**Hand-over after site visit: replacement servo motors for indexing lines**

The customer runs its own packaging and assembly lines and repairs them in its own workshop. It needs a sealed brushless AC servo motor, shaft output, no gearbox, driven by the amplifiers already in its cabinets. Volume is 1,000 a year.

**Rating.** 240 V, 16 A continuous and 40 A peak; 13.6 Nm continuous, 34 Nm peak, up to 3,000 rpm in either direction. The work is indexing over two shifts. The axes need no holding when power is off.

**Shaft load.** Belt pull at the middle of the shaft extension is 525 N at 3,000 rpm and up to 955 N at low speed. They want 40,000 hours from the bearings at the 525 N load.

**Mounting.** NEMA 143TC pilot and bolt circle: pilot 114.3 mm +0/-0.08, four 12 mm through holes on a 149.2 mm circle at 45 degrees. M10 hexagon bolts go in from the motor side. The shaft is 22.22 mm in diameter and stands out 48 mm, for a 3/16 in square key. The bay is 140 mm square and 440 mm deep behind the mounting face, open at the top for the conduits. One fitter lifts the motor in, so 20 kg at most.

**Connections.** Conduit fittings come from above: 3/4 NPT for power, 1/2 NPT for signals. Site cables have bare ends and must connect with a screwdriver. The amplifier accepts either a resolver or a digital encoder, and has a 24 V input for an over-temperature contact. A second earth point is wanted outside.

**Surroundings.** 0 to 40 °C, coolant splash and hose-down: IP65 once the conduits are fitted.

**Repair.** Their workshop must be able to change the shaft seal, bearings and position sensor without disturbing the windings.

## Design

**What the numbers ask for**

Full torque at full speed is 13.6 Nm × 314 rad/s = 4.3 kW. The belt pull acts 24 mm ahead of the mounting face, so it bends the shaft and loads the front bearing most. The bay limits the width, the lifting limit bears on the frame material, and hose-down governs every joint. Nothing has to be held with the power off, so there is no brake.

**A square flange and a notched body**

A round flange around the 149.2 mm bolt circle would need about 170 mm, and the bay has 140. A 127 mm square flange puts the holes in its corners.

The bolts go in from behind, so the body must leave the corners free. A plain 115 mm square would cover the bolt heads. A round body with its joint screws outside the seals would be about 126 mm across and leave under 3 mm beside a head, barely enough for a socket. I take a 115 mm square with an 18 mm notch in each corner: the notch wall is 13 mm from the bolt's centre, and the lobes beside the notches hold the M5 joint screws.

The housing is extruded 6063-T6, sawn and bored. Its section is about 4,080 mm², so 289 mm weighs 3.2 kg. In cast iron it would weigh 8.5 kg and take the 17.6 kg motor past 20 kg.

**Torque from a 100 mm stator**

The body leaves room for a 100 mm stator with a 58 mm bore. At 220 mm long, 13.6 Nm is a mean shear of 12 kPa at the bore, moderate for a motor without a fan.

Twelve teeth with one coil each face eight poles. A distributed winding would have longer end turns and use up bay depth. Each coil has 23 turns of 1.3 mm wire. A phase is two parallel strings of two coils, so 46 turns lie in series and each wire carries 8 A, or 6 A/mm².

A 200 mm stack would carry an estimated flux of 2.5 mWb a pole. The rotor's staggered rows cost 4% of the torque. At 16 A it would be 1.5 × 4 × 46 × 0.866 × 0.96 × 0.0025 × 22.6 = 13.0 Nm, and at 40 A 32.4 Nm at best, both short of the rating.

The stack is therefore 220 mm long, for about 1.2 kg more. It gives 13.0 × 220 / 200 = 14.3 Nm at 16 A, which leaves 5% for an error in the flux, and 32.4 × 220 / 200 = 35.6 Nm at best at 40 A.

Its flux of 2.75 mWb induces about 162 V between lines at 3,000 rpm. I estimate 221 V at 40 A, inside the 240 V supply.

**Winding through a 3 mm slot opening**

The coils are needle-wound in the finished stack. The wire lies in three nested layers of 9, 8 and 6 turns, which keeps a lane of 3.0 mm between neighbouring coils for a 2.5 mm needle. Aramid paper lines the slots, and lips on the liner fold over the innermost turns. Polyester film is good for about 130 °C and would be too weak beside a switch that opens at 150 °C.

**Holding the stator when hot**

The stack is shrunk into the housing with 0.16 mm of interference. Warmed by 100 K, the aluminium grows 0.11 mm more than the steel, so 0.05 mm remains. Two dog-point screws back up the fit beyond the switches' trip temperature. Their holes go through the housing wall, so they are set in sealing thread locker.

**A rotor that cogs less**

One long magnet per pole, in line, would pull hard toward the teeth. Twelve teeth and eight poles repeat every 15 degrees, so I split the rotor into six rows offset by -5, 0, +5, +5, 0 and -5 degrees. The three offsets cancel the main ripple, and the symmetrical order balances the axial pull.

The rows are 36.5 mm hubs of sintered iron, each with eight NdFeB magnets glued on. A magnet weighs 15.5 g and pulls outward with about 40 N at 3,000 rpm, or 0.06 MPa on its bond. A 0.3 mm glass band secures the magnets further and leaves 0.7 mm of air gap. Aluminium rings at both ends take the balancing holes.

**Belt pull into the bearings**

The bearing centres are 292.5 mm apart and the load is 40.5 mm ahead of the front one. 525 N becomes 525 × 333 / 292.5 = 598 N on the front 6205. With a 14 kN rating that gives (14,000 / 598)³ million turns, about 71,000 hours at 3,000 rpm.

The front bearing locates the shaft. The rear 6204 floats against a wave spring, because the aluminium frame grows more than the steel shaft. The spring's 129 N and the rotor's weight raise the front bearing's equivalent load to about 630 N, which leaves some 60,000 hours. At 955 N the C45 shaft sees 26 MPa of bending at the step behind the seal, and 34 Nm adds 16 MPa of shear. With a notch factor of 3 on both, that is equivalent to about 115 MPa, under half the roughly 250 MPa that C45 endures in reversed bending.

**Position sensing beside hot windings**

An encoder would put electronics at the warm end of the motor. A frameless resolver has none. Its rotor is clamped on the shaft by a self-locking nut, and three small clamps hold its stator, which can be turned for alignment. A PA6 shield keeps the leads off the nut.

**Wiring and water**

Flying leads would have to be spliced on site. A terminal box behind the end bell holds two sockets with screw terminals for the site cables. The motor's own leads end in keyed plugs, four poles for power and eight for signals, and take separate paths through grommets. A 150 °C switch lies on the end turns of each phase, and the three are wired in series.

O-rings of 2 mm cord, squeezed to 1.5 mm, seal the three body joints. A gasket seals the cover and a lip seal the shaft. The ports have straight pipe threads at the NPT fittings' gauge size. They are simpler to cut than tapers, but tightness depends more on the sealant.

**Making a thousand a year**

- The end bell and terminal box are gravity die cast in A356; their hollows would waste much of a solid block. They need draft, and machining at every seat.
- The flange is milled and turned from 6061 plate, and the cover is laser cut.
- 440,000 laminations justify a progressive die. Pressing suits 6,000 hubs, and moulding the end insulators and shield.
- Shaft, spacer, clamps and balance rings are turned.
- Bearings, seal, magnets, resolver, switches, sockets, plugs and fasteners are bought.

**Assembly and repair**

1. Stack, insulate, wind and varnish the stator, then slide it into the heated housing from the rear.
2. Build, band and balance the rotor. Fit it to the flange and guide both in from the front.
3. Fit the end bell, then the shaft seal.
4. Fit and align the resolver, then its shield.
5. Fit the box, plugs, gasket and cover.

The seal comes out from the front. For the resolver, the box comes off first, and the eleven lead contacts must be released from their plugs to pass the grommets. For the bearings, the resolver comes off and the rotor leaves with the flange. A refitted resolver must be aligned again.

**Check against the brief**

- **13.6 Nm continuous at 16 A, 40 °C:** not shown yet. The sum gives 14.3 Nm, but the flux is an estimate, so torque and heating are both to be tested. Copper loss of about 160 W is joined by iron loss at speed; the temperature rise from both must be worked out before release.
- **34 Nm at 40 A, 3,000 rpm on 240 V:** the sum gives 35.6 Nm at best, 5% over; the loss to saturation is to be worked out, and the torque to be tested. The 221 V leaves only 8% for low mains and the amplifier's own drop, so speed at peak torque is to be tested on the customer's amplifier.
- **Bearing life:** about 60,000 hours of fatigue life against 40,000, so fatigue is met by calculation. Grease life may be shorter: a grease has to be chosen and its life calculated for the bearings' temperature, then tested.
- **955 N at low speed:** met, with about 115 MPa in the shaft, notch and torque included, and 1.1 kN on the front bearing against a static rating of 7.8 kN.
- **Bay:** met, 127 mm square in 140 and 414.5 mm deep over the cover screws in 440.
- **Mass:** met on an estimate of 17.6 kg against 20; to be weighed.
- **Mounting face and shaft:** met, pilot 114.26 mm (114.22 to 114.30 allowed), four 12 mm holes on 149.2 mm, and shaft 22.22 mm, 48 mm long with a 3/16 in keyway.
- **Conduits:** the NPT fit is to be checked with a plug gauge on the first box.
- **Screw terminals, over-temperature contact, outside earth:** met. A switch on one coil alone would miss a stall that heats another phase more. Each phase therefore has its own switch, all three in series on the same two leads.
- **IP65:** to be tested, with conduits fitted.
- **Workshop repair:** met, with the contact release and realignment above.

The shaft's only path to earth is through the bearings, so bearing currents from the amplifier need checking too.

design.py (build123d, millimetres) builds the pieces and their assembly, and ends with product, the parts list, where each made piece names the folder of its shop programs. Its other words: bodies: what moves as one, the first standing still; joins: how the copies of a body hold; joints: a tree, each at 0 in the pose drawn; flexible: thin and springy; cables: drawn only; order: each copy with the way it comes from, and how far; show: about six seconds of the product at work; stands: false if it is held, hung or bolted down; mounted: what a wall, door or bench holds; in_place: wound, tied or threaded where it sits; yearly: how many are made in a year; spec: the ratings, loads, sizes and flows of such a product; drives: what moves each axis; tools: tool points with their payload. Part 1 of 2:

FILE: design.py
"""Brushless AC servo motor, 240 V, 16 A, 13.6 Nm, sealed, with a NEMA 143TC face.

Every piece has the motor's axis as its z, pointing to the rear; seen from the rear, x is to the right and y up.
Stations are measured rearward from the mounting face.
"""
import math

from build123d import *


# Front flange
FLANGE, FLANGE_T, FLANGE_R = 127, 13, 11
PILOT_D, PILOT_H = 114.26, 2.5  # NEMA 143TC pilot, 114.3 +0/-0.08
BOLT_CIRCLE, BOLT_HOLE, BOLT_MOUTH = 149.2, 12, 12.5  # NEMA 143TC bolt circle
SCREW_CIRCLE, SCREW_ANGLE, SCREW_BORE, SCREW_SINK = 121, 34, 10, 5.3
SEAL_D, SEAL_W, SEAL_FLOOR, SEAL_GRIP = 41.28, 6.35, 4.2, 0.2  # inch lip seal 7/8 x 1 5/8 x 1/4
FLANGE_WEB_D, FLANGE_BOSS_D, FLANGE_BOSS_END, FLANGE_POCKET_D = 37, 66, 29, 90
AXIS_HEIGHT = FLANGE / 2

# Body section and stations
BODY, NOTCH, NOTCH_R, EDGE_R = 115, 18, 5, 1.5
GROOVES, GROOVE_W, GROOVE_DEPTH, GROOVE_R = (21.3, 29), 1.5, 1.5, 0.4
HOUSING_L, BELL_L, BOX_L, COVER_T = 289, 63, 41, 4
BELL_DRAFT, BOX_DRAFT = 1.5, 1
BELL_AT = FLANGE_T + HOUSING_L
BOX_AT = BELL_AT + BELL_L
COVER_AT = BOX_AT + BOX_L
PORT_Z, PORT_PITCH = 22, 1.814
# The ports take NPT fittings in straight pipe threads of the fittings' gauge size, NPSC to ASME B1.20.1
PORTS = ((-20, 26.35), (23, 21))  # x and major diameter: 3/4-14 for power, 1/2-14 for feedback
LABEL, LABEL_Z = (24, 12, 0.2), 56
STUD_X, STUD_Z, STUD_SPOT_D, STUD_SPOT = -24, 44, 10, 1  # outside earthing screw, on the end bell

# Spigots, O-rings, dowels and screws between the housing parts
REGISTER_D, REAR_REGISTER_D, SPIGOT_L, SPIGOT_PLAY, LEAD_IN = 98, 101, 9, 0.08, 0.5  # H8/f7
CORD, GLAND_DEPTH, GLAND_W, GLAND_AT = 2, 1.5, 2.8, 3
DOWEL_XY, DOWEL_D, DOWEL_L, DOWEL_SLIP = (20, -51), 3, 10, 3.3
LOBE, LOBE_BORE, BELL_SINK, BOX_SINK = (30.5, 49.3), 9, 13, 11
COVER_CIRCLE = 103
GASKET_D, GASKET_T, GASKET_SEAT_D, GASKET_SINK = 96.4, 1.5, 97, 1.2  # squeezed 20% when the cover lies on the box
PITCH = {3: 0.5, 4: 0.7, 5: 0.8, 6: 1}
CLEARANCE = {3: 3.4, 4: 4.5, 5: 5.5}
TAP_DEPTH = {3: 8, 4: 10, 5: 15}
STUD_TAP_DEPTH = 8
DRILL_POINT = 140

# Bearings (bore, outside, width), circlips and wave spring
FRONT_BEARING, FRONT_BEARING_AT = (25, 52, 15), 9
REAR_BEARING, REAR_BEARING_AT = (20, 47, 14), BELL_AT
FLOAT_PLAY, SPRING_GAP = 0.02, 2
SPRING_D, SPRING_W, SPRING_T, SPRING_WAVES = 46.6, 3.7, 0.46, 4
SHAFT_CLIP = (23.9, 1.2, 1.3)  # DIN 471 25: groove diameter, ring thickness, groove width
BORE_CLIP = (55, 2, 2.15)  # DIN 472 52

# Stator: 12 teeth
STATOR_D, STATOR_BORE, SHRINK = 100, 58, 0.16
STACK_AT, SHEET_T, SHEETS = 45, 0.5, 440
STACK_L = SHEETS * SHEET_T
TEETH, TOOTH_W, SLOT_OPENING, SLOT_TOP, SLOT_FLOOR, SLOT_R = 12, 8.4, 3, 30.8, 45, 1
HALF_SLOT = 180 / TEETH
FILM_T, WEDGE_T, WEDGE_W, FILM_PLAY, LIP_GAP, LIP_R = 0.25, 0.5, 6.8, 0.02, 3.6, 0.6
CAP_T, CAP_D, CAP_BORE, CAP_WALL, CAP_H, CAP_DRAFT, CAP_R, NOSE_WALL = 2.5, 97.4, 59, 1.3, 11, 0.6, 0.4, 1.6
# The coils are needle-wound. Each layer nests in the grooves of the one below and steps back toward the yoke,
# so that a lane as wide as the slot opening stays free for the 2.5 needle down to the slot's floor
WIRE_D, ENAMEL, WIRE_PITCH, LAYERS = 1.3, 0.012, 1.4, (9, 8, 6)  # 23 turns of 16 AWG
TOP_ROW, FIRST_LAYER, LAYER_STEP, TAIL_OUT, TAIL_R, TAIL_L = 43.6, 5.15, 1.2, 2.7, 2, 14
CROWNS = (7.3, 9, 10, 11.3, 12.8)  # height of the rear end turns, where the layers cross: first layer, climb to the second, second layer, and so on
SWITCH, SWITCH_ASIDE = (7, 15, 4), 1.2  # it lies clear of its coil's end tail
SWITCH_TEETH = (285, 315, 345)  # neighbouring coils, one of each phase

# The shrink fit stays tight up to the thermal switch's trip; beyond it, two dog-point screws in the lower corners hold the stator against turning and sliding.
# Their pockets are the notches of ten sheets; all other sheets lie turned by half a turn
LOCK_ANGLES, LOCK_SHEETS, LOCK_DEPTH, LOCK_W, LOCK_R = (225, 315), range(20, 30), 2, 4.4, 0.4
LOCK_D, LOCK_L, DOG_D, DOG_L = 6, 10, 4, 3
LOCK_AT = STACK_AT + SHEET_T * (LOCK_SHEETS.start + LOCK_SHEETS.stop) / 2

# Shaft
SHAFT_D, SHAFT_OUT, SHAFT_CHAMFER = 22.22, 48, 1  # NEMA 143TC shaft diameter, 7/8 in +0/-0.013
KEYWAY_W, KEYWAY_DEPTH, KEYWAY_L, KEYWAY_ANGLE = 4.76, 2.65, 38, 235  # for a 3/16 in square key
FRONT_CENTRE, REAR_CENTRE = (7.5, 3.5, 8), (4.25, 2, 4.5)  # DIN 332 A: mouth, pilot, depth
JOURNAL_AT, JOURNAL_GRIP, SEAT_CHAMFER = 5.5, 0.01, 0.4  # k5 journals
RING_SEAT_D, CORE_D, CORE_PLAY, NECK_D, REAR_NECK_D = 31, 34, 0.08, 30.6, 26
TAIL_D, THREAD_D, THREAD_PITCH, RELIEF_D, RELIEF_L, THREAD_L, SHAFT_END = 12.68, 12, 1, 10.4, 2.5, 10, 361

# Rotor: 8 poles on six hubs, staggered in a V
POLES, HUBS, HUB_L, HUB_FLAT, HUB_D, STAGGER = 8, 6, 36.5, 24, 53.6, 5
MAGNET_W, MAGNET_T, MAGNET_EDGE, SEAT_PLAY, SEAT_R = 17.6, 4, 1.6, 0.2, 0.3
KEY, KEY_L, KEY_SUNK, KEY_PLAY, HUB_KEYWAY = 6, 56, 3.5, 0.04, 2.8  # DIN 6885 A 6 x 6 x 56
# The keyways are so spaced, and so taken from end to end, that the empty ones balance each other and the keys
HUB_KEYWAYS, KEYWAY_TAKEN = (90 + STAGGER, 0, -45 - STAGGER), (0, 1, 2, 2, 1, 0)
BAND_T, RING_D, RING_T, RING_GRIP = 0.3, 55.9, 6, 0.06
CORE_L = HUBS * HUB_L
CORE_AT = STACK_AT + (STACK_L - CORE_L) / 2

# End bell and resolver (size 21, frameless)
CORE_DRAFT, CAST_R = 2, 1.5
WEB_Z, WEB_T, BELL_MOUTH_D, BELL_ROOM_D, BELL_BORE = 18, 6, 92, 92.4, 38
BEARING_BOSS_D, BEARING_BOSS_Z, RESOLVER_BOSS_D, RESOLVER_BOSS_Z, LUG_D = 59, -1, 60.6, 38, 8.6
RESOLVER_D, RESOLVER_STEP_D, RESOLVER_L, RESOLVER_BODY_L = 52.4, 48.5, 26, 16
RESOLVER_ROTOR_D, RESOLVER_BORE, RESOLVER_GAP, RESOLVER_PLAY = 32.4, 12.7, 0.3, 0.03
RESOLVER_AT = BELL_AT + WEB_Z + WEB_T
SPACER_D, SPACER_BORE = 26, 12.8
SPACER_L = RESOLVER_AT - REAR_BEARING_AT - REAR_BEARING[2]
CLAMP_CIRCLE, CLAMP_ANGLE, CLAMP_D, CLAMP_T, HEEL_D = 59.2, 30, 10, 2, 6
HEEL_GAP = 0.15  # the rim meets the resolver first; tightened, the clamp tips onto its heel's outer edge
HEEL_L = WEB_Z + WEB_T + RESOLVER_BODY_L - RESOLVER_BOSS_Z - HEEL_GAP
NUT_D, NUT_FACE_D, NUT_H = 21, 18, 7.6
SHIELD_WALL, SHIELD_PLAY, SHIELD_SKIRT, SHIELD_H, SHIELD_TOP_D = 1.5, 0.5, 9.5, 21.5, 28
LEAD_NOTCH, CLAMP_NOTCH, LEADS_Z = (16, 7.5), (7.6, 2), 20.5
PAD, PAD_T = 18, 3  # squeezed by a third between the shield and the terminal box's floor

# Terminal box inside
FLOOR_Z, BOX_ROOM_D, BOX_ROOF = 1, 90, 40
POWER_WAY, SIGNAL_WAY, BELL_WAY_R, BOX_WAY_R = 225, 315, 38, 35.5
GROMMET_HOLE, GROMMET_BORE, GROMMET_D, GROMMET_LIP = 9.5, 7.2, 12, 1.5
SOCKET, SOCKET_X, SOCKET_Y, SOCKET_SCREWS, EAR_W, EAR_T = (34, 30, 18), 19, 3, 38, 7, 3
PLUG, PLUG_Y, PLUG_FLOOR, PLUG_ENTRY, PLUG_PLAY = (31, 8, 16), -9, 8, 13, 0.1
BARB, BARB_W, BARB_AT, BARB_L, LATCH_W = 0.6, 4, 5, 2.5, 8
EARTH_XY, LUG_T, LUG_L, LUG_BARREL, LOCK_WASHER_T = (15, -35), 1, 15, 5, 0.5
FLOOR_AT = BOX_AT + FLOOR_Z + WEB_T


def slope(degrees):
    return math.tan(math.radians(degrees))


def polar(radius, degrees):
    return radius * math.cos(math.radians(degrees)), radius * math.sin(math.radians(degrees))


def spun(point, degrees):
    """The point turned about the motor's axis."""
    c, s = polar(1, degrees)
    return (point[0] * c - point[1] * s, point[0] * s + point[1] * c, *point[2:])


FLANGE_SCREWS = [polar(SCREW_CIRCLE / 2, SCREW_ANGLE + 90 * k) for k in range(4)]
BOLT_HOLES = [polar(BOLT_CIRCLE / 2, 45 + 90 * k) for k in range(4)]
CORNERS = ((1, 1), (-1, 1), (-1, -1), (1, -1))
BELL_SCREWS = [(i * LOBE[0], j * LOBE[1]) for i, j in CORNERS]
BOX_SCREWS = [(i * LOBE[1], j * LOBE[0]) for i, j in CORNERS]
COVER_SCREWS = [polar(COVER_CIRCLE / 2, 45 + 90 * k) for k in range(4)]
CLAMP_SCREWS = [polar(CLAMP_CIRCLE / 2, CLAMP_ANGLE + 120 * k) for k in range(3)]
BELL_WAYS = [polar(BELL_WAY_R, a) for a in (POWER_WAY, SIGNAL_WAY)]
BOX_WAYS = [polar(BOX_WAY_R, a) for a in (POWER_WAY, SIGNAL_WAY)]
TERMINAL_SCREWS = [(i * SOCKET_X, SOCKET_Y + j * SOCKET_SCREWS / 2) for i in (-1, 1) for j in (-1, 1)]
SLOT_ANGLES = [2 * HALF_SLOT * k for k in range(TEETH)]
TOOTH_ANGLES = [a + HALF_SLOT for a in SLOT_ANGLES]
KEY_STATIONS = [CORE_AT + HUB_L * (2 * k + 1) for k in range(HUBS // 2)]


def outline(points, plane=Plane.XY):
    """A sketch through points (x, y) or (x, y, corner radius)."""
    with BuildSketch(plane) as sketch:
        Polygon(*[p[:2] for p in points], align=None)
        for radius in {p[2] for p in points if len(p) > 2}:
            corners = [p[:2] for p in points if p[2:] == (radius,)]
            fillet([v for v in sketch.vertices() if any(math.dist((v.X, v.Y), c) < 1e-5 for c in corners)], radius)
    return sketch.sketch


def half_section(points):
    """A sketch through points (radius, z), to be revolved."""
    return outline(points, Plane.XZ)


def drill_depth(size, depth):
    """How deep the tap drill goes under a thread of this depth."""
    return depth + 3 * PITCH[size]


def blind_hole(d, depth, size=None):
    """A drilled hole from z = 0 downward; with size, it is tapped to this depth."""
    wall = [(size / 2, 0), (size / 2, -depth), (d / 2, -depth)] if size else [(d / 2, 0)]
    end = drill_depth(size, depth) if size else depth
    with BuildPart() as hole:
        revolve(half_section([(0, 0), *wall, (d / 2, -end), (0, -end - d / 2 / slope(DRILL_POINT / 2))]), Axis.Z)
    return hole.part


def tapped_hole(size, depth=None):
    return blind_hole(size - PITCH[size], depth or TAP_DEPTH[size], size)


def on_rear(z, points):
    return [Location((x, y, z)) for x, y in points]


def on_front(z, points):
    return [Location((x, y, z), (180, 0, 0)) for x, y in points]


def radial(radius, angle, z):
    """A place whose z points away from the axis."""
    return Rot(0, 0, angle) * Location((radius, 0, z), (0, 90, 0))


def body_points(inset=0, grooved=False):
    """The body's notched square, anticlockwise."""
    flat, ledge = BODY / 2 - inset, BODY / 2 - NOTCH - inset
    side = [(flat, -ledge, EDGE_R)]
    for middle in sorted(s * g for g in GROOVES for s in (-1, 1)) if grooved else ():
        low, high, floor = middle - GROOVE_W / 2, middle + GROOVE_W / 2, flat - GROOVE_DEPTH
        side += [(flat, low, GROOVE_R), (floor, low, GROOVE_R), (floor, high, GROOVE_R), (flat, high, GROOVE_R)]
    side += [(flat, ledge, EDGE_R), (ledge, ledge, NOTCH_R)]
    return [spun(p, 90 * k) for k in range(4) for p in side]


def bell_inset(z):
    return z * slope(BELL_DRAFT)


def box_inset(z):
    return bell_inset(BELL_L) - z * slope(BOX_DRAFT)


def spigot_points(register, face, way):
    """From the joint face to the tip of a spigot with its O-ring groove; way is 1 to the rear, -1 to the front."""
    r, root = (register - SPIGOT_PLAY) / 2, register / 2 - GLAND_DEPTH
    steps = [(r, 0), (r, GLAND_AT), (root, GLAND_AT), (root, GLAND_AT + GLAND_W), (r, GLAND_AT + GLAND_W), (r, SPIGOT_L - LEAD_IN), (r - LEAD_IN, SPIGOT_L)]
    return [(radius, face + way * z) for radius, z in steps]


def register_mouth(d, face, way):
    """The 20 degree lead-in that eases an O-ring into a register; way points into the bore."""
    return [(d / 2 + 0.55, face), (d / 2, face + way * 1.5)]


# Housing parts

def make_front_flange():
    seat, back = FRONT_BEARING[1] / 2, FRONT_BEARING_AT + FRONT_BEARING[2]
    boss, spigot_end = FLANGE_BOSS_D / 2, FLANGE_T + SPIGOT_L
    with BuildPart() as flange:
        with BuildSketch():
            RectangleRounded(FLANGE, FLANGE, FLANGE_R)
        extrude(amount=FLANGE_T)
        pilot = [(0, -PILOT_H), (PILOT_D / 2 - LEAD_IN, -PILOT_H), (PILOT_D / 2, LEAD_IN - PILOT_H), (PILOT_D / 2, 0), (0, 0)]
        revolve(half_section(pilot), Axis.Z)
        # Spigot and bearing boss, with a pocket between them
        rear = [(0, FLANGE_T), *spigot_points(REGISTER_D, FLANGE_T, 1), (FLANGE_POCKET_D / 2, spigot_end), (FLANGE_POCKET_D / 2, FLANGE_T + 1),
                (boss, FLANGE_T + 1), (boss, FLANGE_BOSS_END - LEAD_IN), (boss - LEAD_IN, FLANGE_BOSS_END), (0, FLANGE_BOSS_END)]
        revolve(half_section(rear), Axis.Z)
        # Seal bore; behind it the bearing seat and its circlip groove
        bore = [(0, -PILOT_H), (SEAL_D / 2 + 0.3, -PILOT_H), (SEAL_D / 2, 0.6 - PILOT_H), (SEAL_D / 2, SEAL_FLOOR), (FLANGE_WEB_D / 2, SEAL_FLOOR),
                (FLANGE_WEB_D / 2, FRONT_BEARING_AT), (seat, FRONT_BEARING_AT), (seat, back), (BORE_CLIP[0] / 2, back), (BORE_CLIP[0] / 2, back + BORE_CLIP[2]),
                (seat, back + BORE_CLIP[2]), (seat, FLANGE_BOSS_END - LEAD_IN), (seat + LEAD_IN, FLANGE_BOSS_END), (0, FLANGE_BOSS_END)]
        revolve(half_section(bore), Axis.Z, mode=Mode.SUBTRACT)
        with Locations(*on_front(0, BOLT_HOLES)):
            CounterSinkHole(BOLT_HOLE / 2, BOLT_MOUTH / 2, FLANGE_T, 90)
        with Locations(*on_front(-PILOT_H, FLANGE_SCREWS)):
            CounterBoreHole(CLEARANCE[5] / 2, SCREW_BORE / 2, PILOT_H + SCREW_SINK, PILOT_H + FLANGE_T)
        with Locations(*on_rear(FLANGE_T, [DOWEL_XY])):
            add(blind_hole(DOWEL_SLIP, DOWEL_L / 2 + 1), mode=Mode.SUBTRACT)
    return flange.part


def housing_bore():
    """From the rear: register, the stator's shrink seat, its shoulder, and the front register."""
    seat, shoulder = (STATOR_D - SHRINK) / 2, STACK_AT - FLANGE_T
    return [*register_mouth(REAR_REGISTER_D, HOUSING_L, -1), (REAR_REGISTER_D / 2, shoulder + STACK_L + 3), (seat, shoulder + STACK_L + 1),
            (seat, shoulder), (REGISTER_D / 2, shoulder), *register_mouth(REGISTER_D, 0, 1)[::-1]]


def make_housing():
    with BuildPart() as housing:
        extrude(outline(body_points(grooved=True)), HOUSING_L)
        revolve(half_section([(0, HOUSING_L), *housing_bore(), (0, 0)]), Axis.Z, mode=Mode.SUBTRACT)
        with Locations(*on_front(0, FLANGE_SCREWS), *on_rear(HOUSING_L, BELL_SCREWS)):
            add(tapped_hole(5), mode=Mode.SUBTRACT)
        with Locations(*on_front(0, [DOWEL_XY]), *on_rear(HOUSING_L, [DOWEL_XY])):
            add(blind_hole(DOWEL_D, DOWEL_L / 2 + 1), mode=Mode.SUBTRACT)
        with Locations(*[radial(STATOR_D / 2 + LOCK_L, angle, LOCK_AT - FLANGE_T) for angle in LOCK_ANGLES]):
            Hole(LOCK_D / 2, LOCK_L + 1)
    return housing.part


def bell_pockets(stock=0):
    """The two cored hollows of the end bell, each round its boss."""
    lean, web_back = slope(CORE_DRAFT), WEB_Z + WEB_T
    mouth, top = -SPIGOT_L - stock, BELL_L + stock
    front = [(0, mouth), (BELL_MOUTH_D / 2 + stock * lean, mouth), (BELL_MOUTH_D / 2 - (SPIGOT_L + WEB_Z) * lean, WEB_Z, CAST_R),
             (BEARING_BOSS_D / 2 + (WEB_Z - BEARING_BOSS_Z) * lean, WEB_Z, CAST_R), (BEARING_BOSS_D / 2 - stock * lean, BEARING_BOSS_Z - stock), (0, BEARING_BOSS_Z - stock)]
    rear = [(0, RESOLVER_BOSS_Z + stock), (RESOLVER_BOSS_D / 2 - stock * lean, RESOLVER_BOSS_Z + stock),
            (RESOLVER_BOSS_D / 2 + (RESOLVER_BOSS_Z - web_back) * lean, web_back, CAST_R), (BELL_ROOM_D / 2, web_back, CAST_R),
            (BELL_ROOM_D / 2 + (top - web_back) * lean, top), (0, top)]
    return half_section(front), half_section(rear)


def bell_top(z):
    return BODY / 2 - bell_inset(z)


def make_end_bell():
    seat, resolver = (REAR_BEARING[1] + FLOAT_PLAY) / 2, (RESOLVER_D + RESOLVER_PLAY) / 2
    spring_floor, web_back = REAR_BEARING[2] + SPRING_GAP, WEB_Z + WEB_T
    with BuildPart() as bell:
        loft([outline(body_points(bell_inset(z)), Plane.XY.offset(z)) for z in (0, BELL_L)], ruled=True)
        revolve(half_section([(0, 0), *spigot_points(REAR_REGISTER_D, 0, -1), (0, -SPIGOT_L)]), Axis.Z)
        for pocket in bell_pockets():
            revolve(pocket, Axis.Z, mode=Mode.SUBTRACT)
        # Lugs for the resolver clamps
        with BuildSketch(Plane.XY.offset(web_back)):
            with Locations(*CLAMP_SCREWS):
                Circle(LUG_D / 2 + (RESOLVER_BOSS_Z - web_back) * slope(CORE_DRAFT))
        extrude(amount=RESOLVER_BOSS_Z - web_back, taper=CORE_DRAFT)
        # Bearing seat, resolver seat and the terminal box's register
        seats = [(0, BEARING_BOSS_Z), (seat + LEAD_IN, BEARING_BOSS_Z), (seat, BEARING_BOSS_Z + LEAD_IN), (seat, spring_floor), (BELL_BORE / 2, spring_floor),
                 (BELL_BORE / 2, web_back), (resolver, web_back), (resolver, RESOLVER_BOSS_Z - 0.3), (resolver + 0.3, RESOLVER_BOSS_Z), (0, RESOLVER_BOSS_Z)]
        revolve(half_section(seats), Axis.Z, mode=Mode.SUBTRACT)
        register = [(0, BELL_L), *register_mouth(REGISTER_D, BELL_L, -1), (REGISTER_D / 2, BELL_L - SPIGOT_L - 1), (0, BELL_L - SPIGOT_L - 1)]
        revolve(half_section(register), Axis.Z, mode=Mode.SUBTRACT)
        # Screw holes, dowel holes and lead passages
        with Locations(*on_rear(BELL_L, BELL_SCREWS)):
            CounterBoreHole(CLEARANCE[5] / 2, LOBE_BORE / 2, BELL_SINK, BELL_L)
        with Locations(*on_rear(BELL_L, BOX_SCREWS)):
            add(tapped_hole(5), mode=Mode.SUBTRACT)
        with Locations(*on_rear(RESOLVER_BOSS_Z, CLAMP_SCREWS)):
            add(tapped_hole(3), mode=Mode.SUBTRACT)
        with Locations(*on_front(0, [DOWEL_XY])):
            add(blind_hole(DOWEL_SLIP, DOWEL_L / 2 + 1), mode=Mode.SUBTRACT)
        with Locations(*on_rear(BELL_L, [DOWEL_XY])):
            add(blind_hole(DOWEL_D, DOWEL_L / 2 + 1), mode=Mode.SUBTRACT)
        with Locations(*on_rear(web_back, BELL_WAYS)):
            Hole(GROMMET_HOLE / 2, WEB_T + 1)
        # Spot face and thread of the outside earthing screw
        with Locations(Location((STUD_X, bell_top(STUD_Z) - STUD_SPOT, STUD_Z), (-90, 0, 0))):
            Cylinder(STUD_SPOT_D / 2, 2, align=(Align.CENTER, Align.CENTER, Align.MIN), mode=Mode.SUBTRACT)
            add(tapped_hole(4, STUD_TAP_DEPTH), mode=Mode.SUBTRACT)
    return bell.part


def box_room(z):
    """The terminal room's outline at z: round, with a flat roof that gives the pipe threads their length."""
    inset = (BOX_L - z) * slope(CORE_DRAFT)
    with BuildSketch(Plane.XY.offset(z)) as room:
        Circle(BOX_ROOM_D / 2 - inset)
        with Locations((0, BOX_ROOF - inset)):
            Rectangle(BOX_ROOM_D, BOX_ROOM_D, align=(Align.CENTER, Align.MIN), mode=Mode.SUBTRACT)
    return room.sketch


def box_hollows(stock=0):
    """The terminal room, and the recess inside the spigot."""
    lean, mouth = slope(CORE_DRAFT), -SPIGOT_L - stock
    with BuildPart() as hollows:
        loft([box_room(FLOOR_Z + WEB_T), box_room(BOX_L + stock)], ruled=True)
        fillet(hollows.edges().group_by(Axis.Z)[0], CAST_R)
        revolve(half_section([(0, mouth), (BOX_ROOM_D / 2 + stock * lean, mouth), (BOX_ROOM_D / 2 - (SPIGOT_L + FLOOR_Z) * lean, FLOOR_Z, CAST_R), (0, FLOOR_Z)]), Axis.Z)
    return hollows.part


def port_end(x, d):
    """The height at which a port has run out wholly into the terminal room."""
    return math.sqrt((BOX_ROOM_D / 2 - 2) ** 2 - (abs(x) + d / 2) ** 2)


def make_terminal_box():
    with BuildPart() as box:
        loft([outline(body_points(box_inset(z)), Plane.XY.offset(z)) for z in (0, BOX_L)], ruled=True)
        revolve(half_section([(0, 0), *spigot_points(REGISTER_D, 0, -1), (0, -SPIGOT_L)]), Axis.Z)
        add(box_hollows(), mode=Mode.SUBTRACT)
        for x, d in PORTS:
            with Locations(Location((x, BODY / 2, PORT_Z), (-90, 0, 0))):
                Hole(d / 2, BODY / 2 - port_end(x, d))
        # Gasket seat, screw holes, dowel hole and lead passages
        with Locations((0, 0, BOX_L)):
            Hole(GASKET_SEAT_D / 2, GASKET_SINK)
        with Locations(*on_rear(BOX_L, BOX_SCREWS)):
            CounterBoreHole(CLEARANCE[5] / 2, LOBE_BORE / 2, BOX_SINK, BOX_L)
        with Locations(*on_rear(BOX_L, COVER_SCREWS)):
            add(tapped_hole(4), mode=Mode.SUBTRACT)
        with Locations(*on_front(0, [DOWEL_XY])):
            add(blind_hole(DOWEL_SLIP, DOWEL_L / 2 + 1), mode=Mode.SUBTRACT)
        for d, places in ((GROMMET_HOLE, BOX_WAYS), (3, TERMINAL_SCREWS), (4, [EARTH_XY])):
            with Locations(*on_rear(FLOOR_Z + WEB_T, places)):
                Hole(d / 2, WEB_T + 1)
    return box.part


def make_cover():
    with BuildPart() as cover:
        extrude(outline(body_points(box_inset(BOX_L))), COVER_T)
        with Locations(*COVER_SCREWS):
            Hole(CLEARANCE[4] / 2)
    return cover.part


def make_gasket():
    return ring(GASKET_D, BOX_ROOM_D, GASKET_T)


def make_label():
    with BuildPart() as label:
        with BuildSketch():
            RectangleRounded(*LABEL[:2], 1)
        extrude(amount=LABEL[2])
    return label.part


# Stator pieces

def slot_half_width(s, inset=0):
    """Half the width of a slot, at s from the axis along its middle."""
    c, sine = polar(1, HALF_SLOT)
    return (s * sine - TOOTH_W / 2 - inset) / c


def slot_points():
    """One slot along +x, from inside the bore."""
    side = [(STATOR_BORE / 2 - 1, SLOT_OPENING / 2), (SLOT_TOP, SLOT_OPENING / 2, 0.3), (SLOT_TOP, slot_half_width(SLOT_TOP), 0.3), (SLOT_FLOOR, slot_half_width(SLOT_FLOOR), SLOT_R)]
    return [(p[0], -p[1], *p[2:]) for p in side] + side[::-1]


def lock_notch(angle):
    floor, half = STATOR_D / 2 - LOCK_DEPTH, LOCK_W / 2
    return [spun(p, angle) for p in ((floor, -half, LOCK_R), (STATOR_D / 2 + 1, -half), (STATOR_D / 2 + 1, half), (floor, half, LOCK_R))]


def make_lamination():
    slot = outline(slot_points())
    with BuildPart() as lamination:
        with BuildSketch():
            Circle(STATOR_D / 2)
            Circle(STATOR_BORE / 2, mode=Mode.SUBTRACT)
            with PolarLocations(0, TEETH):
                add(slot, mode=Mode.SUBTRACT)
            for angle in LOCK_ANGLES:
                add(outline(lock_notch(angle)), mode=Mode.SUBTRACT)
        extrude(amount=SHEET_T)
    return lamination.part


def nose_core():
    """The hollow under one nose, which keeps the wall even."""
    half = TOOTH_W / 2 - NOSE_WALL
    arch = [(-half - CAP_T * slope(2), 0), (half + CAP_T * slope(2), 0), (half, CAP_T + half, half - 0.2), (-half, CAP_T + half, half - 0.2)]
    near, far, lean = SLOT_TOP + 0.5, SLOT_FLOOR + 1.5, CAP_H * slope(2)
    with BuildPart() as core:
        extrude(outline(arch, Plane.YZ), far, dir=(1, 0, 0))
        extrude(half_section([(near, 0), (far, 0), (far - lean, CAP_H), (near + lean, CAP_H)]), TOOTH_W, both=True, mode=Mode.INTERSECT)
    return core.part


def make_end_insulator():
    lean, inner, outer = CAP_H * slope(CAP_DRAFT), CAP_BORE / 2, CAP_D / 2
    gap = [(inner - 2, -SLOT_OPENING / 2), (SLOT_TOP + 0.3, -SLOT_OPENING / 2), (SLOT_TOP + 0.3, SLOT_OPENING / 2), (inner - 2, SLOT_OPENING / 2)]
    with BuildPart() as window:
        extrude(outline(slot_points()), CAP_T + CAP_R + 0.1)
        extrude(outline(gap), CAP_H, taper=-CAP_DRAFT)
    with BuildPart() as nose:
        with BuildSketch(Plane.YZ.offset(inner + 0.5)):
            with Locations((0, CAP_T - 0.1)):
                Circle(TOOTH_W / 2 - 0.02)
        extrude(amount=outer - inner - 1.2)
        split(bisect_by=Plane.XY.offset(CAP_T))
    with BuildPart() as insulator:
        # A plate with an inner and an outer guard wall
        channel = [(inner, 0), (outer, 0), (outer - lean, CAP_H), (outer - CAP_WALL + lean, CAP_H), (outer - CAP_WALL, CAP_T, CAP_R),
                   (inner + CAP_WALL, CAP_T, CAP_R), (inner + CAP_WALL - lean, CAP_H), (inner + lean, CAP_H)]
        revolve(half_section(channel), Axis.Z)
        with PolarLocations(0, TEETH):
            add(window.part, mode=Mode.SUBTRACT)
        # A rounded nose on each tooth, over which the wire turns
        with PolarLocations(0, TEETH, HALF_SLOT):
            add(nose.part)
            add(nose_core(), mode=Mode.SUBTRACT)
    return insulator.part


FILM_L = STACK_L + 2 * CAP_T
WEDGE_AT = SLOT_TOP + FILM_PLAY
LIP_AT = WEDGE_AT + WEDGE_T + FILM_PLAY
SEPARATOR_W = SLOT_FLOOR - FILM_PLAY - FILM_T - WEDGE_AT - WEDGE_T


def make_slot_liner():
    """Its lips fold over the innermost turns, under the wedge, and its ends stand out of the stack, so that wire and iron are over 2.5 apart along any surface."""
    def face(inset):
        floor, lip = SLOT_FLOOR - inset, LIP_AT + inset - FILM_PLAY
        side = [(lip, LIP_GAP / 2), (lip, slot_half_width(lip, inset), LIP_R - inset), (floor, slot_half_width(floor, inset), SLOT_R - inset)]
        return [(p[0], -p[1], *p[2:]) for p in side] + side[::-1]

    with BuildPart() as liner:
        extrude(outline(face(FILM_PLAY) + face(FILM_PLAY + FILM_T)[::-1]), FILM_L, dir=(0, 0, 1))
    return liner.part


def make_slot_wedge():
    with BuildPart() as wedge:
        with BuildSketch():
            RectangleRounded(WEDGE_W, FILM_L, 1)
        extrude(amount=WEDGE_T)
    return wedge.part


def make_phase_separator():
    with BuildPart() as separator:
        with BuildSketch():
            RectangleRounded(SEPARATOR_W, FILM_L, 1)
        extrude(amount=FILM_T)
    return separator.part


def coil_turns():
    """(layer, distance from the axis) of each turn: the layers run inward, outward and inward again."""
    rows = [TOP_ROW - WIRE_PITCH * k for k in range(LAYERS[0])]
    return [(layer, x - WIRE_PITCH / 2 * (layer % 2)) for layer, count in enumerate(LAYERS) for x in rows[:count][::-1 if layer % 2 else 1]]


END_TURN = CAP_T - 0.41  # where the half circles begin, so that the first layer lies on the nose
START_TAIL = (TOP_ROW + TAIL_OUT, FIRST_LAYER, STACK_L + TAIL_L)
END_TAIL = (coil_turns()[-1][1], -FIRST_LAYER - LAYER_STEP * (len(LAYERS) - 1), STACK_L + TAIL_L)


def coil_path():
    """The wire's middle line round a tooth along +x: legs in the slots, half circles over the noses."""
    turns = coil_turns()
    with BuildLine() as path:
        knee = STACK_L + CAP_T + 1
        FilletPolyline(START_TAIL, (*START_TAIL[:2], knee + TAIL_OUT), (TOP_ROW, FIRST_LAYER, knee), (TOP_ROW, FIRST_LAYER, -END_TURN), radius=TAIL_R)
        for (layer, x), following in zip(turns, turns[1:] + [None]):
            y = FIRST_LAYER + LAYER_STEP * layer
            TangentArc((x, y, -END_TURN), (x, -y, -END_TURN), tangent=(0, 0, -1))
            if not following:
                Line((x, -y, -END_TURN), END_TAIL)
                break
            across = (following[1], FIRST_LAYER + LAYER_STEP * following[0])
            rear = STACK_L + CROWNS[layer + following[0]] - math.dist((x, -y), across) / 2
            Line((x, -y, -END_TURN), (x, -y, rear))
            TangentArc((x, -y, rear), (*across, rear), tangent=(0, 0, 1))
            Line((*across, rear), (*across, -END_TURN))
    return path.wire()


def make_coil():
    with BuildPart() as coil:
        with BuildSketch(Plane(START_TAIL)):
            Circle(WIRE_D / 2 + ENAMEL)
        sweep(path=coil_path())
    return coil.part


def make_thermal_switch():
    with BuildPart() as switch:
        Box(*SWITCH, align=(Align.CENTER, Align.CENTER, Align.MIN))
        fillet(switch.edges().filter_by(Axis.Y), 0.8)
    return switch.part


# Rotor pieces

def shaft_steps():
    """(diameter, from, to) from the output end to the tail."""
    back, core_end = FRONT_BEARING_AT + FRONT_BEARING[2], CORE_AT + CORE_L
    ends = [(SHAFT_D, JOURNAL_AT), (FRONT_BEARING[0] + JOURNAL_GRIP, back), (NECK_D, CORE_AT - RING_T - 2), (RING_SEAT_D, CORE_AT),
            (CORE_D - CORE_PLAY, core_end), (RING_SEAT_D, core_end + RING_T + 2), (REAR_NECK_D, REAR_BEARING_AT),
            (REAR_BEARING[0] + JOURNAL_GRIP, REAR_BEARING_AT + REAR_BEARING[2] - 0.5), (TAIL_D, SHAFT_END - THREAD_L - RELIEF_L), (THREAD_D, SHAFT_END)]
    return [(d, start, end) for (d, end), start in zip(ends, [-SHAFT_OUT] + [e for _, e in ends])]


def shaft_profile():
    """(radius, z) along the shaft, with a lead-in chamfer at the start of every seat."""
    steps, points = shaft_steps(), []
    for before, (d, start, end), after in zip([(0,)] + steps, steps, steps[1:] + [(0,)]):
        lead, trail = (min(SHAFT_CHAMFER if not other[0] else SEAT_CHAMFER, max(d - other[0], 0) / 2) for other in (before, after))
        points += [(d / 2 - lead, start), (d / 2, start + lead), (d / 2, end - trail), (d / 2 - trail, end)]
    return [p for p, q in zip(points, [(0, 0)] + points) if math.dist(p, q) > 1e-6]


def centre_hole(mouth, pilot, depth, face, way):
    cone, point = (mouth - pilot) / 2 / slope(30), pilot / 2 / slope(59)
    return [(r, face + way * z) for r, z in ((0, 0), (mouth / 2, 0), (pilot / 2, cone), (pilot / 2, depth - point), (0, depth))]


def make_shaft():
    clip_at, relief_at = FRONT_BEARING_AT - SHAFT_CLIP[2], SHAFT_END - THREAD_L - RELIEF_L
    with BuildPart() as shaft:
        revolve(half_section([(0, -SHAFT_OUT), *shaft_profile(), (0, SHAFT_END)]), Axis.Z)
        revolve(half_section(centre_hole(*FRONT_CENTRE, -SHAFT_OUT, 1)), Axis.Z, mode=Mode.SUBTRACT)
        revolve(half_section(centre_hole(*REAR_CENTRE, SHAFT_END, -1)), Axis.Z, mode=Mode.SUBTRACT)
        for d, z, width in ((SHAFT_CLIP[0], clip_at, SHAFT_CLIP[2]), (RELIEF_D, relief_at, RELIEF_L)):
            revolve(half_section([(d / 2, z), (CORE_D, z), (CORE_D, z + width), (d / 2, z + width)]), Axis.Z, mode=Mode.SUBTRACT)
        # Output keyway, open at the end
        with BuildSketch(Plane.YZ.offset(SHAFT_D / 2 - KEYWAY_DEPTH)):
            with Locations((0, -SHAFT_OUT)):
                SlotOverall(2 * KEYWAY_L, KEYWAY_W, rotation=90)
        extrude(amount=KEYWAY_W, mode=Mode.SUBTRACT)
        # Keyways of the rotor hubs
        with BuildSketch(Plane.YZ.offset(CORE_D / 2 - KEY_SUNK)):
            with Locations(*[(0, z) for z in KEY_STATIONS]):
                SlotOverall(KEY_L + KEY_PLAY, KEY + KEY_PLAY, rotation=90)
        extrude(amount=KEY, mode=Mode.SUBTRACT)
    return shaft.part


def hub_outside():
    """Eight flat magnet seats between low ribs."""
    with BuildSketch() as outside:
        Circle(HUB_D / 2)
        with PolarLocations(HUB_FLAT, POLES):
            RectangleRounded(MAGNET_T, MAGNET_W + SEAT_PLAY, SEAT_R, align=(Align.MIN, Align.CENTER), mode=Mode.SUBTRACT)
    return outside.sketch


def hub_inside():
    """The bore with three keyways: the one that takes the key sets the row's stagger."""
    with BuildSketch() as inside:
        Circle(CORE_D / 2)
        for angle in HUB_KEYWAYS:
            with PolarLocations(CORE_D / 2 + HUB_KEYWAY, 1, angle):
                RectangleRounded(KEY, KEY + 0.06, 0.25, align=(Align.MAX, Align.CENTER))
    return inside.sketch


def make_rotor_hub():
    with BuildPart() as hub:
        extrude(hub_outside(), HUB_L)
        extrude(hub_inside(), HUB_L, mode=Mode.SUBTRACT)
    return hub.part


def make_magnet():
    half = MAGNET_W / 2
    with BuildPart() as magnet:
        with BuildSketch() as loaf:
            with BuildLine():
                Polyline((MAGNET_EDGE, half), (0, half), (0, -half), (MAGNET_EDGE, -half))
                ThreePointArc((MAGNET_EDGE, -half), (MAGNET_T, 0), (MAGNET_EDGE, half))
            make_face()
            chamfer(loaf.vertices().group_by(Axis.X)[0], SEAT_R)
        extrude(amount=HUB_L - SEAT_PLAY)
    return magnet.part


def make_rotor_key():
    with BuildPart() as key:
        with BuildSketch(Plane.YZ):
            SlotOverall(KEY_L, KEY, rotation=90)
        extrude(amount=KEY)
    return key.part


def ring(outside, bore, length, edge=0):
    """A plain ring on z = 0, with all its edges chamfered if edge is given."""
    with BuildPart() as part:
        Cylinder(outside / 2, length, align=(Align.CENTER, Align.CENTER, Align.MIN))
        Hole(bore / 2)
        if edge:
            chamfer(part.edges().filter_by(GeomType.CIRCLE), edge)
    return part.part


def make_rotor_band():
    """It runs on over both balance rings, and holds them when heat eases their fit."""
    return ring(2 * (HUB_FLAT + MAGNET_T + BAND_T), 2 * (HUB_FLAT + MAGNET_T), CORE_L + 2 * RING_T)


def make_balance_ring():
    return ring(RING_D, RING_SEAT_D - RING_GRIP, RING_T, 0.3)  # the holes drilled at balancing are left out


# Resolver and its fittings

def make_resolver_spacer():
    return ring(SPACER_D, SPACER_BORE, SPACER_L, 0.3)


def make_resolver_rotor():
    return ring(RESOLVER_ROTOR_D, RESOLVER_BORE, RESOLVER_L, 0.3)


def make_resolver_stator():
    bore, outside, step = RESOLVER_ROTOR_D / 2 + RESOLVER_GAP, RESOLVER_D / 2, RESOLVER_STEP_D / 2
    with BuildPart() as stator:
        revolve(half_section([(bore, 0), (outside - 0.5, 0), (outside, 0.5), (outside, RESOLVER_BODY_L), (step, RESOLVER_BODY_L),
                              (step, RESOLVER_L - 0.5), (step - 0.5, RESOLVER_L), (bore, RESOLVER_L)]), Axis.Z)
    return stator.part


def make_resolver_clamp():
    with BuildPart() as clamp:
        revolve(half_section([(0, 0), (HEEL_D / 2, 0), (HEEL_D / 2, HEEL_L), (CLAMP_D / 2, HEEL_L), (CLAMP_D / 2, HEEL_L + CLAMP_T), (0, HEEL_L + CLAMP_T)]), Axis.Z)
        Hole(CLEARANCE[3] / 2)
    return clamp.part


def shield_inside():
    skirt = (RESOLVER_STEP_D + SHIELD_PLAY) / 2
    return [(0, 0), (skirt + 0.2, 0), (skirt, SHIELD_SKIRT, 0.5), (skirt - SHIELD_WALL, SHIELD_SKIRT), (SHIELD_TOP_D / 2, SHIELD_H - SHIELD_WALL, 1), (0, SHIELD_H - SHIELD_WALL)]


def shield_notches():
    """One lets the resolver's leads out; three straddle the clamps and keep the shield from turning."""
    with BuildPart() as notches:
        for (width, high), angles in ((LEAD_NOTCH, [SIGNAL_WAY]), (CLAMP_NOTCH, [CLAMP_ANGLE + 120 * k for k in range(3)])):
            arch = [(-width / 2 - high / 10, 0), (width / 2 + high / 10, 0), (width / 2, high, high / 4), (-width / 2, high, high / 4)]
            for angle in angles:
                extrude(outline(arch, Plane.YZ.rotated((0, 0, angle)).offset(SHIELD_TOP_D / 2)), RESOLVER_D / 2 + SHIELD_WALL - SHIELD_TOP_D / 2, dir=(*polar(1, angle), 0))
    return notches.part


def make_resolver_shield():
    outside, shoulder = (RESOLVER_STEP_D + SHIELD_PLAY) / 2 + SHIELD_WALL, SHIELD_SKIRT + SHIELD_WALL
    with BuildPart() as shield:
        revolve(half_section([(0, 0), (outside + 0.1, 0), (outside - 0.1, shoulder, 1), (outside - 2.4, shoulder, 0.6), (SHIELD_TOP_D / 2 + 0.7, SHIELD_H, 2), (0, SHIELD_H)]), Axis.Z)
        revolve(half_section(shield_inside()), Axis.Z, mode=Mode.SUBTRACT)
        add(shield_notches(), mode=Mode.SUBTRACT)
    return shield.part


def make_shield_pad():
    with BuildPart() as pad:
        with BuildSketch():
            RectangleRounded(PAD, PAD, PAD_T)
        extrude(amount=PAD_T)
    return pad.part


# Bought parts

def make_shaft_seal():
    r, lip = (SEAL_D + SEAL_GRIP) / 2, SHAFT_D / 2 - 0.15
    face = [(r, SEAL_W - 0.5), (r, 0.3), (r - 0.3, 0), (r - 0.9, 0), (r - 1.2, 0.4), (15.2, 0.4), (14.8, 1.2), (14, 0.9), (13, 1.2), (12.4, 2)]
    inside = [(lip, 1.6), (lip, 2.1), (12.3, 3.2), (lip, 4.8), (lip, 5.1), (12, 6), (13.6, 6), (13.6, 3), (r - 2, 2.4), (r - 2, SEAL_W), (r - 0.3, SEAL_W)]
    with BuildPart() as seal:
        revolve(half_section(face + inside), Axis.Z)
    return seal.part


def make_inner_ring(bore, outside, width):
    return ring(bore + 0.32 * (outside - bore), bore, width)


def make_outer_ring(bore, outside, width):
    with BuildPart() as race:
        Cylinder(outside / 2, width, align=(Align.CENTER, Align.CENTER, Align.MIN))
        chamfer(race.edges().filter_by(GeomType.CIRCLE), 0.3)
        Hole((bore + 0.34 * (outside - bore)) / 2)
    return race.part


def make_circlip(groove, thickness, width):
    """A retaining ring with two plier eyes; with a negative width it lies in a bore."""
    radii, eye = (groove / 2, groove / 2 + width), abs(width) * 0.65
    eye_r = groove / 2 + width * 0.8
    eyes = [polar(eye_r, 90 + side * math.degrees((eye + 1.5) / eye_r)) for side in (-1, 1)]
    with BuildPart() as clip:
        with BuildSketch():
            Circle(max(radii))
            Circle(min(radii), mode=Mode.SUBTRACT)
            with Locations(*eyes):
                Circle(eye)
                Circle(1, mode=Mode.SUBTRACT)
            Rectangle(3.6, groove, align=(Align.CENTER, Align.MIN), mode=Mode.SUBTRACT)
        extrude(amount=thickness)
    return clip.part


def make_wave_spring():
    """It is 1.8 higher when free; drawn 0.15 into the bearing and the bell"""
    press = 0.15
    rise = (SPRING_GAP - SPRING_T) / 2 + press
    with BuildPart() as spring:
        rims = [Edge.make_spline([Vector(*polar(d / 2, a), rise - press + rise * polar(1, SPRING_WAVES * a)[0]) for a in range(0, 360, 9)], periodic=True)
                for d in (SPRING_D - 2 * SPRING_W, SPRING_D)]
        add(Solid.extrude(Face.make_surface_from_curves(*rims), (0, 0, SPRING_T)))
    return spring.part


def make_o_ring(register):
    with BuildPart() as o_ring:
        Torus(register / 2 - GLAND_DEPTH + CORD / 2, CORD / 2)
    return o_ring.part


def make_grommet():
    bore, waist, lip = GROMMET_BORE / 2, GROMMET_HOLE / 2, GROMMET_D / 2
    with BuildPart() as grommet:
        revolve(half_section([(bore, -GROMMET_LIP, 0.5), (lip, -GROMMET_LIP, 1), (lip, 0), (waist, 0), (waist, WEB_T), (lip, WEB_T),
                              (lip, WEB_T + GROMMET_LIP, 1), (bore, WEB_T + GROMMET_LIP, 0.5)]), Axis.Z)
    return grommet.part


def poles(count):
    """The x of each pole of a plug or socket: 7.62 apart for power, 3.81 for feedback."""
    return [(k - (count - 1) / 2) * 30.48 / count for k in range(count)]


def plug_points(count, play=0):
    """The plug's outline. One cut corner keys it, on the right for power and on the left for feedback, so that neither fits the other's socket."""
    x, y = PLUG[0] / 2 + play, PLUG[1] / 2 + play
    top = [(x, y - 2), (x - 2, y), (-x, y)] if count == 4 else [(x, y), (2 - x, y), (-x, y - 2)]
    return [(-x, -y), (x, -y), *top]


def make_socket(count):
    """Screw terminals for the customer's wires above, a keyed pocket with a latch for the motor's plug below, and two screw ears."""
    entry, wall = 18 / count, -SOCKET[1] / 2
    with BuildPart() as socket:
        Box(*SOCKET, align=(Align.CENTER, Align.CENTER, Align.MIN))
        with BuildSketch():
            SlotCenterToCenter(SOCKET_SCREWS, EAR_W, rotation=90)
        extrude(amount=EAR_T)
        with Locations(*[(0, side * SOCKET_SCREWS / 2) for side in (-1, 1)]):
            Hole(CLEARANCE[3] / 2)
        extrude(outline(plug_points(count, PLUG_PLAY), Plane((0, PLUG_Y, PLUG_FLOOR))), SOCKET[2], mode=Mode.SUBTRACT)
        with Locations(*[(side * (LATCH_W + 1) / 2, wall, PLUG_FLOOR) for side in (-1, 1)]):
            Box(1, 3, SOCKET[2], align=(Align.CENTER, Align.MIN, Align.MIN), mode=Mode.SUBTRACT)
        with Locations((0, wall, PLUG_FLOOR + BARB_AT - PLUG_PLAY)):
            Box(BARB_W + 4 * PLUG_PLAY, 3, BARB_L + 2 * PLUG_PLAY, align=(Align.CENTER, Align.MIN, Align.MIN), mode=Mode.SUBTRACT)
        with Locations(*[(x, SOCKET[1] / 2 - 6, SOCKET[2]) for x in poles(count)]):
            Hole(entry / 2, 2.5)
        with Locations(*[Location((x, SOCKET[1] / 2, SOCKET[2] / 2), (-90, 0, 0)) for x in poles(count)]):
            Hole(entry / 2, 9)
    return socket.part


def make_plug(count):
    side = -PLUG[1] / 2
    with BuildPart() as plug:
        extrude(outline(plug_points(count)), PLUG[2])
        extrude(outline([(side, BARB_AT), (side, BARB_AT + BARB_L), (side - BARB, BARB_AT + BARB_L), (side - BARB, BARB_AT + BARB_L - 0.5)], Plane.YZ), BARB_W / 2, both=True)
        with Locations(*[Location((x, side, PLUG_ENTRY), (90, 0, 0)) for x in poles(count)]):
            Hole(1 + 3.2 / count, 1)
    return plug.part


def make_earth_lug():
    with BuildPart() as lug:
        with BuildSketch():
            Circle(4.5)
            Rectangle(LUG_L - 5, LUG_BARREL - 1, align=(Align.MIN, Align.CENTER))
        extrude(amount=LUG_T)
        with Locations((LUG_L - 3.5, 0, LUG_BARREL / 2 + 0.1)):
            Cylinder(LUG_BARREL / 2, 7, rotation=(0, 90, 0))
        Hole(2.15)
    return lug.part


def screw_shank(size, length):
    tip = 0.12 * size
    return [(0, -length), (size / 2 - tip, -length), (size / 2, tip - length), (size / 2, 0)]


def make_cap_screw(size, length):
    """ISO 4762."""
    head, key = {3: (5.5, 2.5), 4: (7, 3), 5: (8.5, 4)}[size]
    with BuildPart() as screw:
        revolve(half_section([*screw_shank(size, length), (head / 2, 0), (head / 2, 0.9 * size), (0.45 * head, size), (0, size)]), Axis.Z)
        with BuildSketch(Plane.XY.offset(size)):
            RegularPolygon(key / 2, 6, major_radius=False)
        extrude(amount=-0.55 * size, mode=Mode.SUBTRACT)
    return screw.part

def make_pan_screw(size, length):
    """ISO 7045."""
    head, high = {3: (5.6, 2.4), 4: (8, 3.1)}[size]
    with BuildPart() as screw:
        revolve(half_section([*screw_shank(size, length), (head / 2, 0), (head / 2, high, 0.55 * high), (0, high)]), Axis.Z)
        with BuildSketch(Plane.XY.offset(high)):
            Rectangle(head / 2, size / 5)
            Rectangle(size / 5, head / 2)
        extrude(amount=-0.6 * high, mode=Mode.SUBTRACT)
    return screw.part


def make_slotted_screw(size, length):
    """ISO 1580."""
    head, high = 2 * size, 0.6 * size
    with BuildPart() as screw:
        revolve(half_section([*screw_shank(size, length), (head / 2, 0), (head / 2, high, 0.3 * size), (0, high)]), Axis.Z)
        with Locations((0, 0, high)):
            Box(head, 0.3 * size, 0.5 * size, mode=Mode.SUBTRACT)
    return screw.part


def make_stator_screw():
    """ISO 4028."""
    r, dog, shoulder = LOCK_D / 2, DOG_D / 2, DOG_L - LOCK_L
    with BuildPart() as screw:
        revolve(half_section([(0, -LOCK_L), (dog - LOCK_R, -LOCK_L), (dog, LOCK_R - LOCK_L), (dog, shoulder), (r - 0.5, shoulder), (r, shoulder + 0.5), (r, -0.5), (r - 0.5, 0), (0, 0)]), Axis.Z)
        with BuildSketch():
            RegularPolygon(r / 2, 6, major_radius=False)
        extrude(amount=-3.5, mode=Mode.SUBTRACT)
    return screw.part


def make_shaft_nut():
    """GUK 1: three spanner slots, and a nylon ring in its collar."""
    bore, r, face, collar = THREAD_D / 2, NUT_D / 2, NUT_FACE_D / 2, NUT_H - 2.5
    with BuildPart() as nut:
        revolve(half_section([(bore, 0), (face, 0), (r, 0.8), (r, collar), (face, collar), (face, NUT_H, 1), (bore, NUT_H)]), Axis.Z)
        with PolarLocations(face + 0.1, 3):
            Box(3, 3, NUT_H, align=(Align.MIN, Align.CENTER, Align.MIN), mode=Mode.SUBTRACT)
    return nut.part


def make_dowel():
    """ISO 2338."""
    with BuildPart() as dowel:
        Cylinder(DOWEL_D / 2, DOWEL_L, align=(Align.CENTER, Align.CENTER, Align.MIN))
        chamfer(dowel.edges().filter_by(GeomType.CIRCLE), 0.3)
    return dowel.part


def make_lock_washer():
    """DIN 137 M4; its wave is drawn flat"""
    return ring(9, 4.3, LOCK_WASHER_T)


# Placing

MOTOR = Plane((0, 0, AXIS_HEIGHT), x_dir=(-1, 0, 0), z_dir=(0, 1, 0))
FLIP = Rot(180, 0, 0)


def at(station, xy=(0, 0), angle=0):
    """A place on the motor, turned by angle about its axis."""
    return MOTOR.location * Rot(0, 0, angle) * Pos(*xy, station)


def on_bell_top(x, z, sunk=0, tilt=0):
    return at(BELL_AT + z, (x, bell_top(z) - sunk)) * Rot(tilt - 90, 0, 0)


HUB_PLACES = [at(CORE_AT + HUB_L * k, angle=KEYWAY_ANGLE - HUB_KEYWAYS[KEYWAY_TAKEN[k]]) for k in range(HUBS)]
GLAND_MIDDLE = GLAND_AT + GLAND_W / 2
COIL_TOP = STACK_AT + STACK_L + CROWNS[-1] + WIRE_D / 2
SWITCH_R = TOP_ROW - SWITCH[0] / 2
RESOLVER_END = RESOLVER_AT + RESOLVER_L
CLAMP_AT = BELL_AT + RESOLVER_BOSS_Z + HEEL_GAP
SHIELD_AT = RESOLVER_END - SHIELD_SKIRT


# Wiring. A stop is a point (x, y, station) and the lead's heading there.

REARWARD, FORWARD, UPWARD = (0, 0, 1), (0, 0, -1), (0, 1, 0)
LINK_D, POWER_D, SIGNAL_D, LINK_R, POWER_R, LINK_RING = 1.6, 2.8, 1.2, 6, 9, 38
PHASE_TEETH, LINK_LEVELS, STAR_LEVEL = (195, 225, 255), (285.5, 288, 290.5), 294


def world(point):
    return [round(v, 3) for v in MOTOR.from_local_coords(point)]


def heading(way):
    return [round(v, 4) for v in (MOTOR.from_local_coords(way) - MOTOR.origin).normalized()]


def lead(d, colour, stops):
    return {"d": d, "finish": colour + " plastic", "through": [["frame", world(point), heading(way)] for point, way in stops]}


def tail(which, tooth):
    x, y, z = spun(which, tooth)
    return x, y, STACK_AT + z


def bent(points, radius):
    """The stops of a lead that runs straight between points and rounds each corner."""
    line = [Vector(point) for point in points]
    ways = [(b - a).normalized() for a, b in zip(line, line[1:])]
    stops = [(line[0], ways[0])]
    for corner, into, out in zip(line[1:], ways, ways[1:]):
        back = radius * slope(into.get_angle(out) / 2)
        stops += [(corner - into * back, into), (corner + out * back, out)] if back > 0.5 else [(corner, into + out)]
    return stops + [(line[-1], ways[-1])]


def link(start, end, level, over=()):
    """A sleeved link from one coil's tail up to its level, round the end turns over the teeth given, and down to another's tail."""
    across = [(*xy, level) for xy in (start[:2], *[polar(LINK_RING, tooth) for tooth in over], end[:2])]
    return lead(LINK_D, "white", bent([start, *across, end], LINK_R))


def through_grommet(xy, station, offset):
    return [((xy[0] + offset[0], xy[1] + offset[1], z), REARWARD) for z in (station - GROMMET_LIP, station + WEB_T + GROMMET_LIP)]


def into_plug(side, count, pole):
    return (side * SOCKET_X + poles(count)[pole], SOCKET_Y + PLUG_Y - PLUG[1] / 2 + 1, FLOOR_AT + PLUG_FLOOR + PLUG_ENTRY), UPWARD


def winding_links():
    """Each phase is two strings of two coils; the six string ends meet in the star point."""
    for tooth, level in zip(PHASE_TEETH, LINK_LEVELS):
        for which, first, way in ((START_TAIL, tooth, -1), (END_TAIL, tooth, 1), (END_TAIL, tooth - 90, -1)):
            *over, last = [first + way * 2 * HALF_SLOT * k for k in (1, 2, 3)]
            yield link(tail(which, first), tail(START_TAIL, last), level, over)
    star = [PHASE_TEETH[0] + 90 + 2 * HALF_SLOT * k for k in range(6)]
    for a, b in zip(star, star[1:]):
        yield link(tail(END_TAIL, a), tail(END_TAIL, b), STAR_LEVEL)


def power_leads():
    for pole, (tooth, colour) in enumerate(zip(PHASE_TEETH, ("brown", "black", "blue"))):
        offset, start = polar(1.75, 105 + 120 * pole), tail(START_TAIL, tooth)
        drift = (BELL_WAYS[0][0] + offset[0] - start[0], BELL_WAYS[0][1] + offset[1] - start[1], 20)
        middle = (*polar(BELL_WAY_R + 2, (tooth + 6 + POWER_WAY) / 2), BELL_AT - 4)
        yield lead(POWER_D, colour, [(start, REARWARD), (middle, drift), *through_grommet(BELL_WAYS[0], BELL_AT + WEB_Z, offset),
                                     *through_grommet(BOX_WAYS[0], BOX_AT + FLOOR_Z, offset), into_plug(-1, 4, pole)])
    barrel = (EARTH_XY[0] - LUG_L, EARTH_XY[1], FLOOR_AT + LUG_BARREL / 2 + 0.1)
    (x, y, z), _ = into_plug(-1, 4, 3)
    yield lead(POWER_D, "green", bent([barrel, (barrel[0] - 12, *barrel[1:]), (x, y - 15, z), (x, y, z)], POWER_R))


def switch_end(tooth, side, out=0):
    """Where a lead leaves the thermal switch on this tooth, or a point as far out as it is up from there."""
    return spun((SWITCH_R, SWITCH_ASIDE + side * (SWITCH[1] / 2 + out), COIL_TOP + SWITCH[2] / 2 + out), tooth)


def signal_leads():
    for pole, colour in enumerate(("red", "black", "yellow", "blue", "orange", "white")):
        across, z = 1.6 * (pole % 3 - 1), RESOLVER_AT + LEADS_Z + 1.5 * (pole // 3)
        offset = spun((0.4 - 1.6 * (pole // 3), across), SIGNAL_WAY)
        start, outward = spun((RESOLVER_STEP_D / 2, across, z), SIGNAL_WAY), spun((1, 0, 0), SIGNAL_WAY)
        clear = spun((RESOLVER_STEP_D / 2 + 3, across, z), SIGNAL_WAY)
        yield lead(SIGNAL_D, colour, [(start, outward), (clear, outward), *through_grommet(BOX_WAYS[1], BOX_AT + FLOOR_Z, offset), into_plug(1, 8, pole)])
    # The thermal switches are in series: a short link joins each to the next, and the outer two lead to the plug
    for a, b in zip(SWITCH_TEETH, SWITCH_TEETH[1:]):
        yield lead(SIGNAL_D, "grey", [(switch_end(a, 1), spun(UPWARD, a)), (switch_end(b, -1), spun(UPWARD, b))])
    for pole, side, tooth in ((6, -1, SWITCH_TEETH[0]), (7, 1, SWITCH_TEETH[-1])):
        offset = spun((2, 0.8 * side), SIGNAL_WAY)
        start, risen = switch_end(tooth, side), switch_end(tooth, side, 5)
        yield lead(SIGNAL_D, "grey", [(start, spun((0, side, 0), tooth)), (risen, REARWARD), *through_grommet(BELL_WAYS[1], BELL_AT + WEB_Z, offset),
                                      *through_grommet(BOX_WAYS[1], BOX_AT + FLOOR_Z, offset), into_plug(1, 8, pole)])


def copies(name, count, first=1):
    return [f"{name}-{k}" for k in range(first, first + count)]


def put(names, way, travel):
    return {"put": [names] if isinstance(names, str) else names, "from": way, "travel": travel}


REAR, FRONT, TOP = [0, 1, 0], [0, -1, 0], [0, 0, 1]
SHEET_NAMES, HUB_NAMES = copies("Lamination", SHEETS), copies("Rotor hub", HUBS)
MAGNET_ROWS = [copies("Magnet", POLES, 1 + POLES * k) for k in range(HUBS)]
GREY = "#9b9d9e paint"

if __name__ == "__main__":
    lamination, insulator, coil = make_lamination(), make_end_insulator(), make_coil()
    liner, wedge, separator, thermal_switch = make_slot_liner(), make_slot_wedge(), make_phase_separator(), make_thermal_switch()
    hub, magnet, key, balance_ring = make_rotor_hub(), make_magnet(), make_rotor_key(), make_balance_ring()
    clamp, grommet, dowel, o_ring, stator_screw = make_resolver_clamp(), make_grommet(), make_dowel(), make_o_ring(REGISTER_D), make_stator_screw()
    flange_screw, bell_screw, box_screw, lock_washer = make_cap_screw(5, 20), make_cap_screw(5, 60), make_cap_screw(5, 40), make_lock_washer()
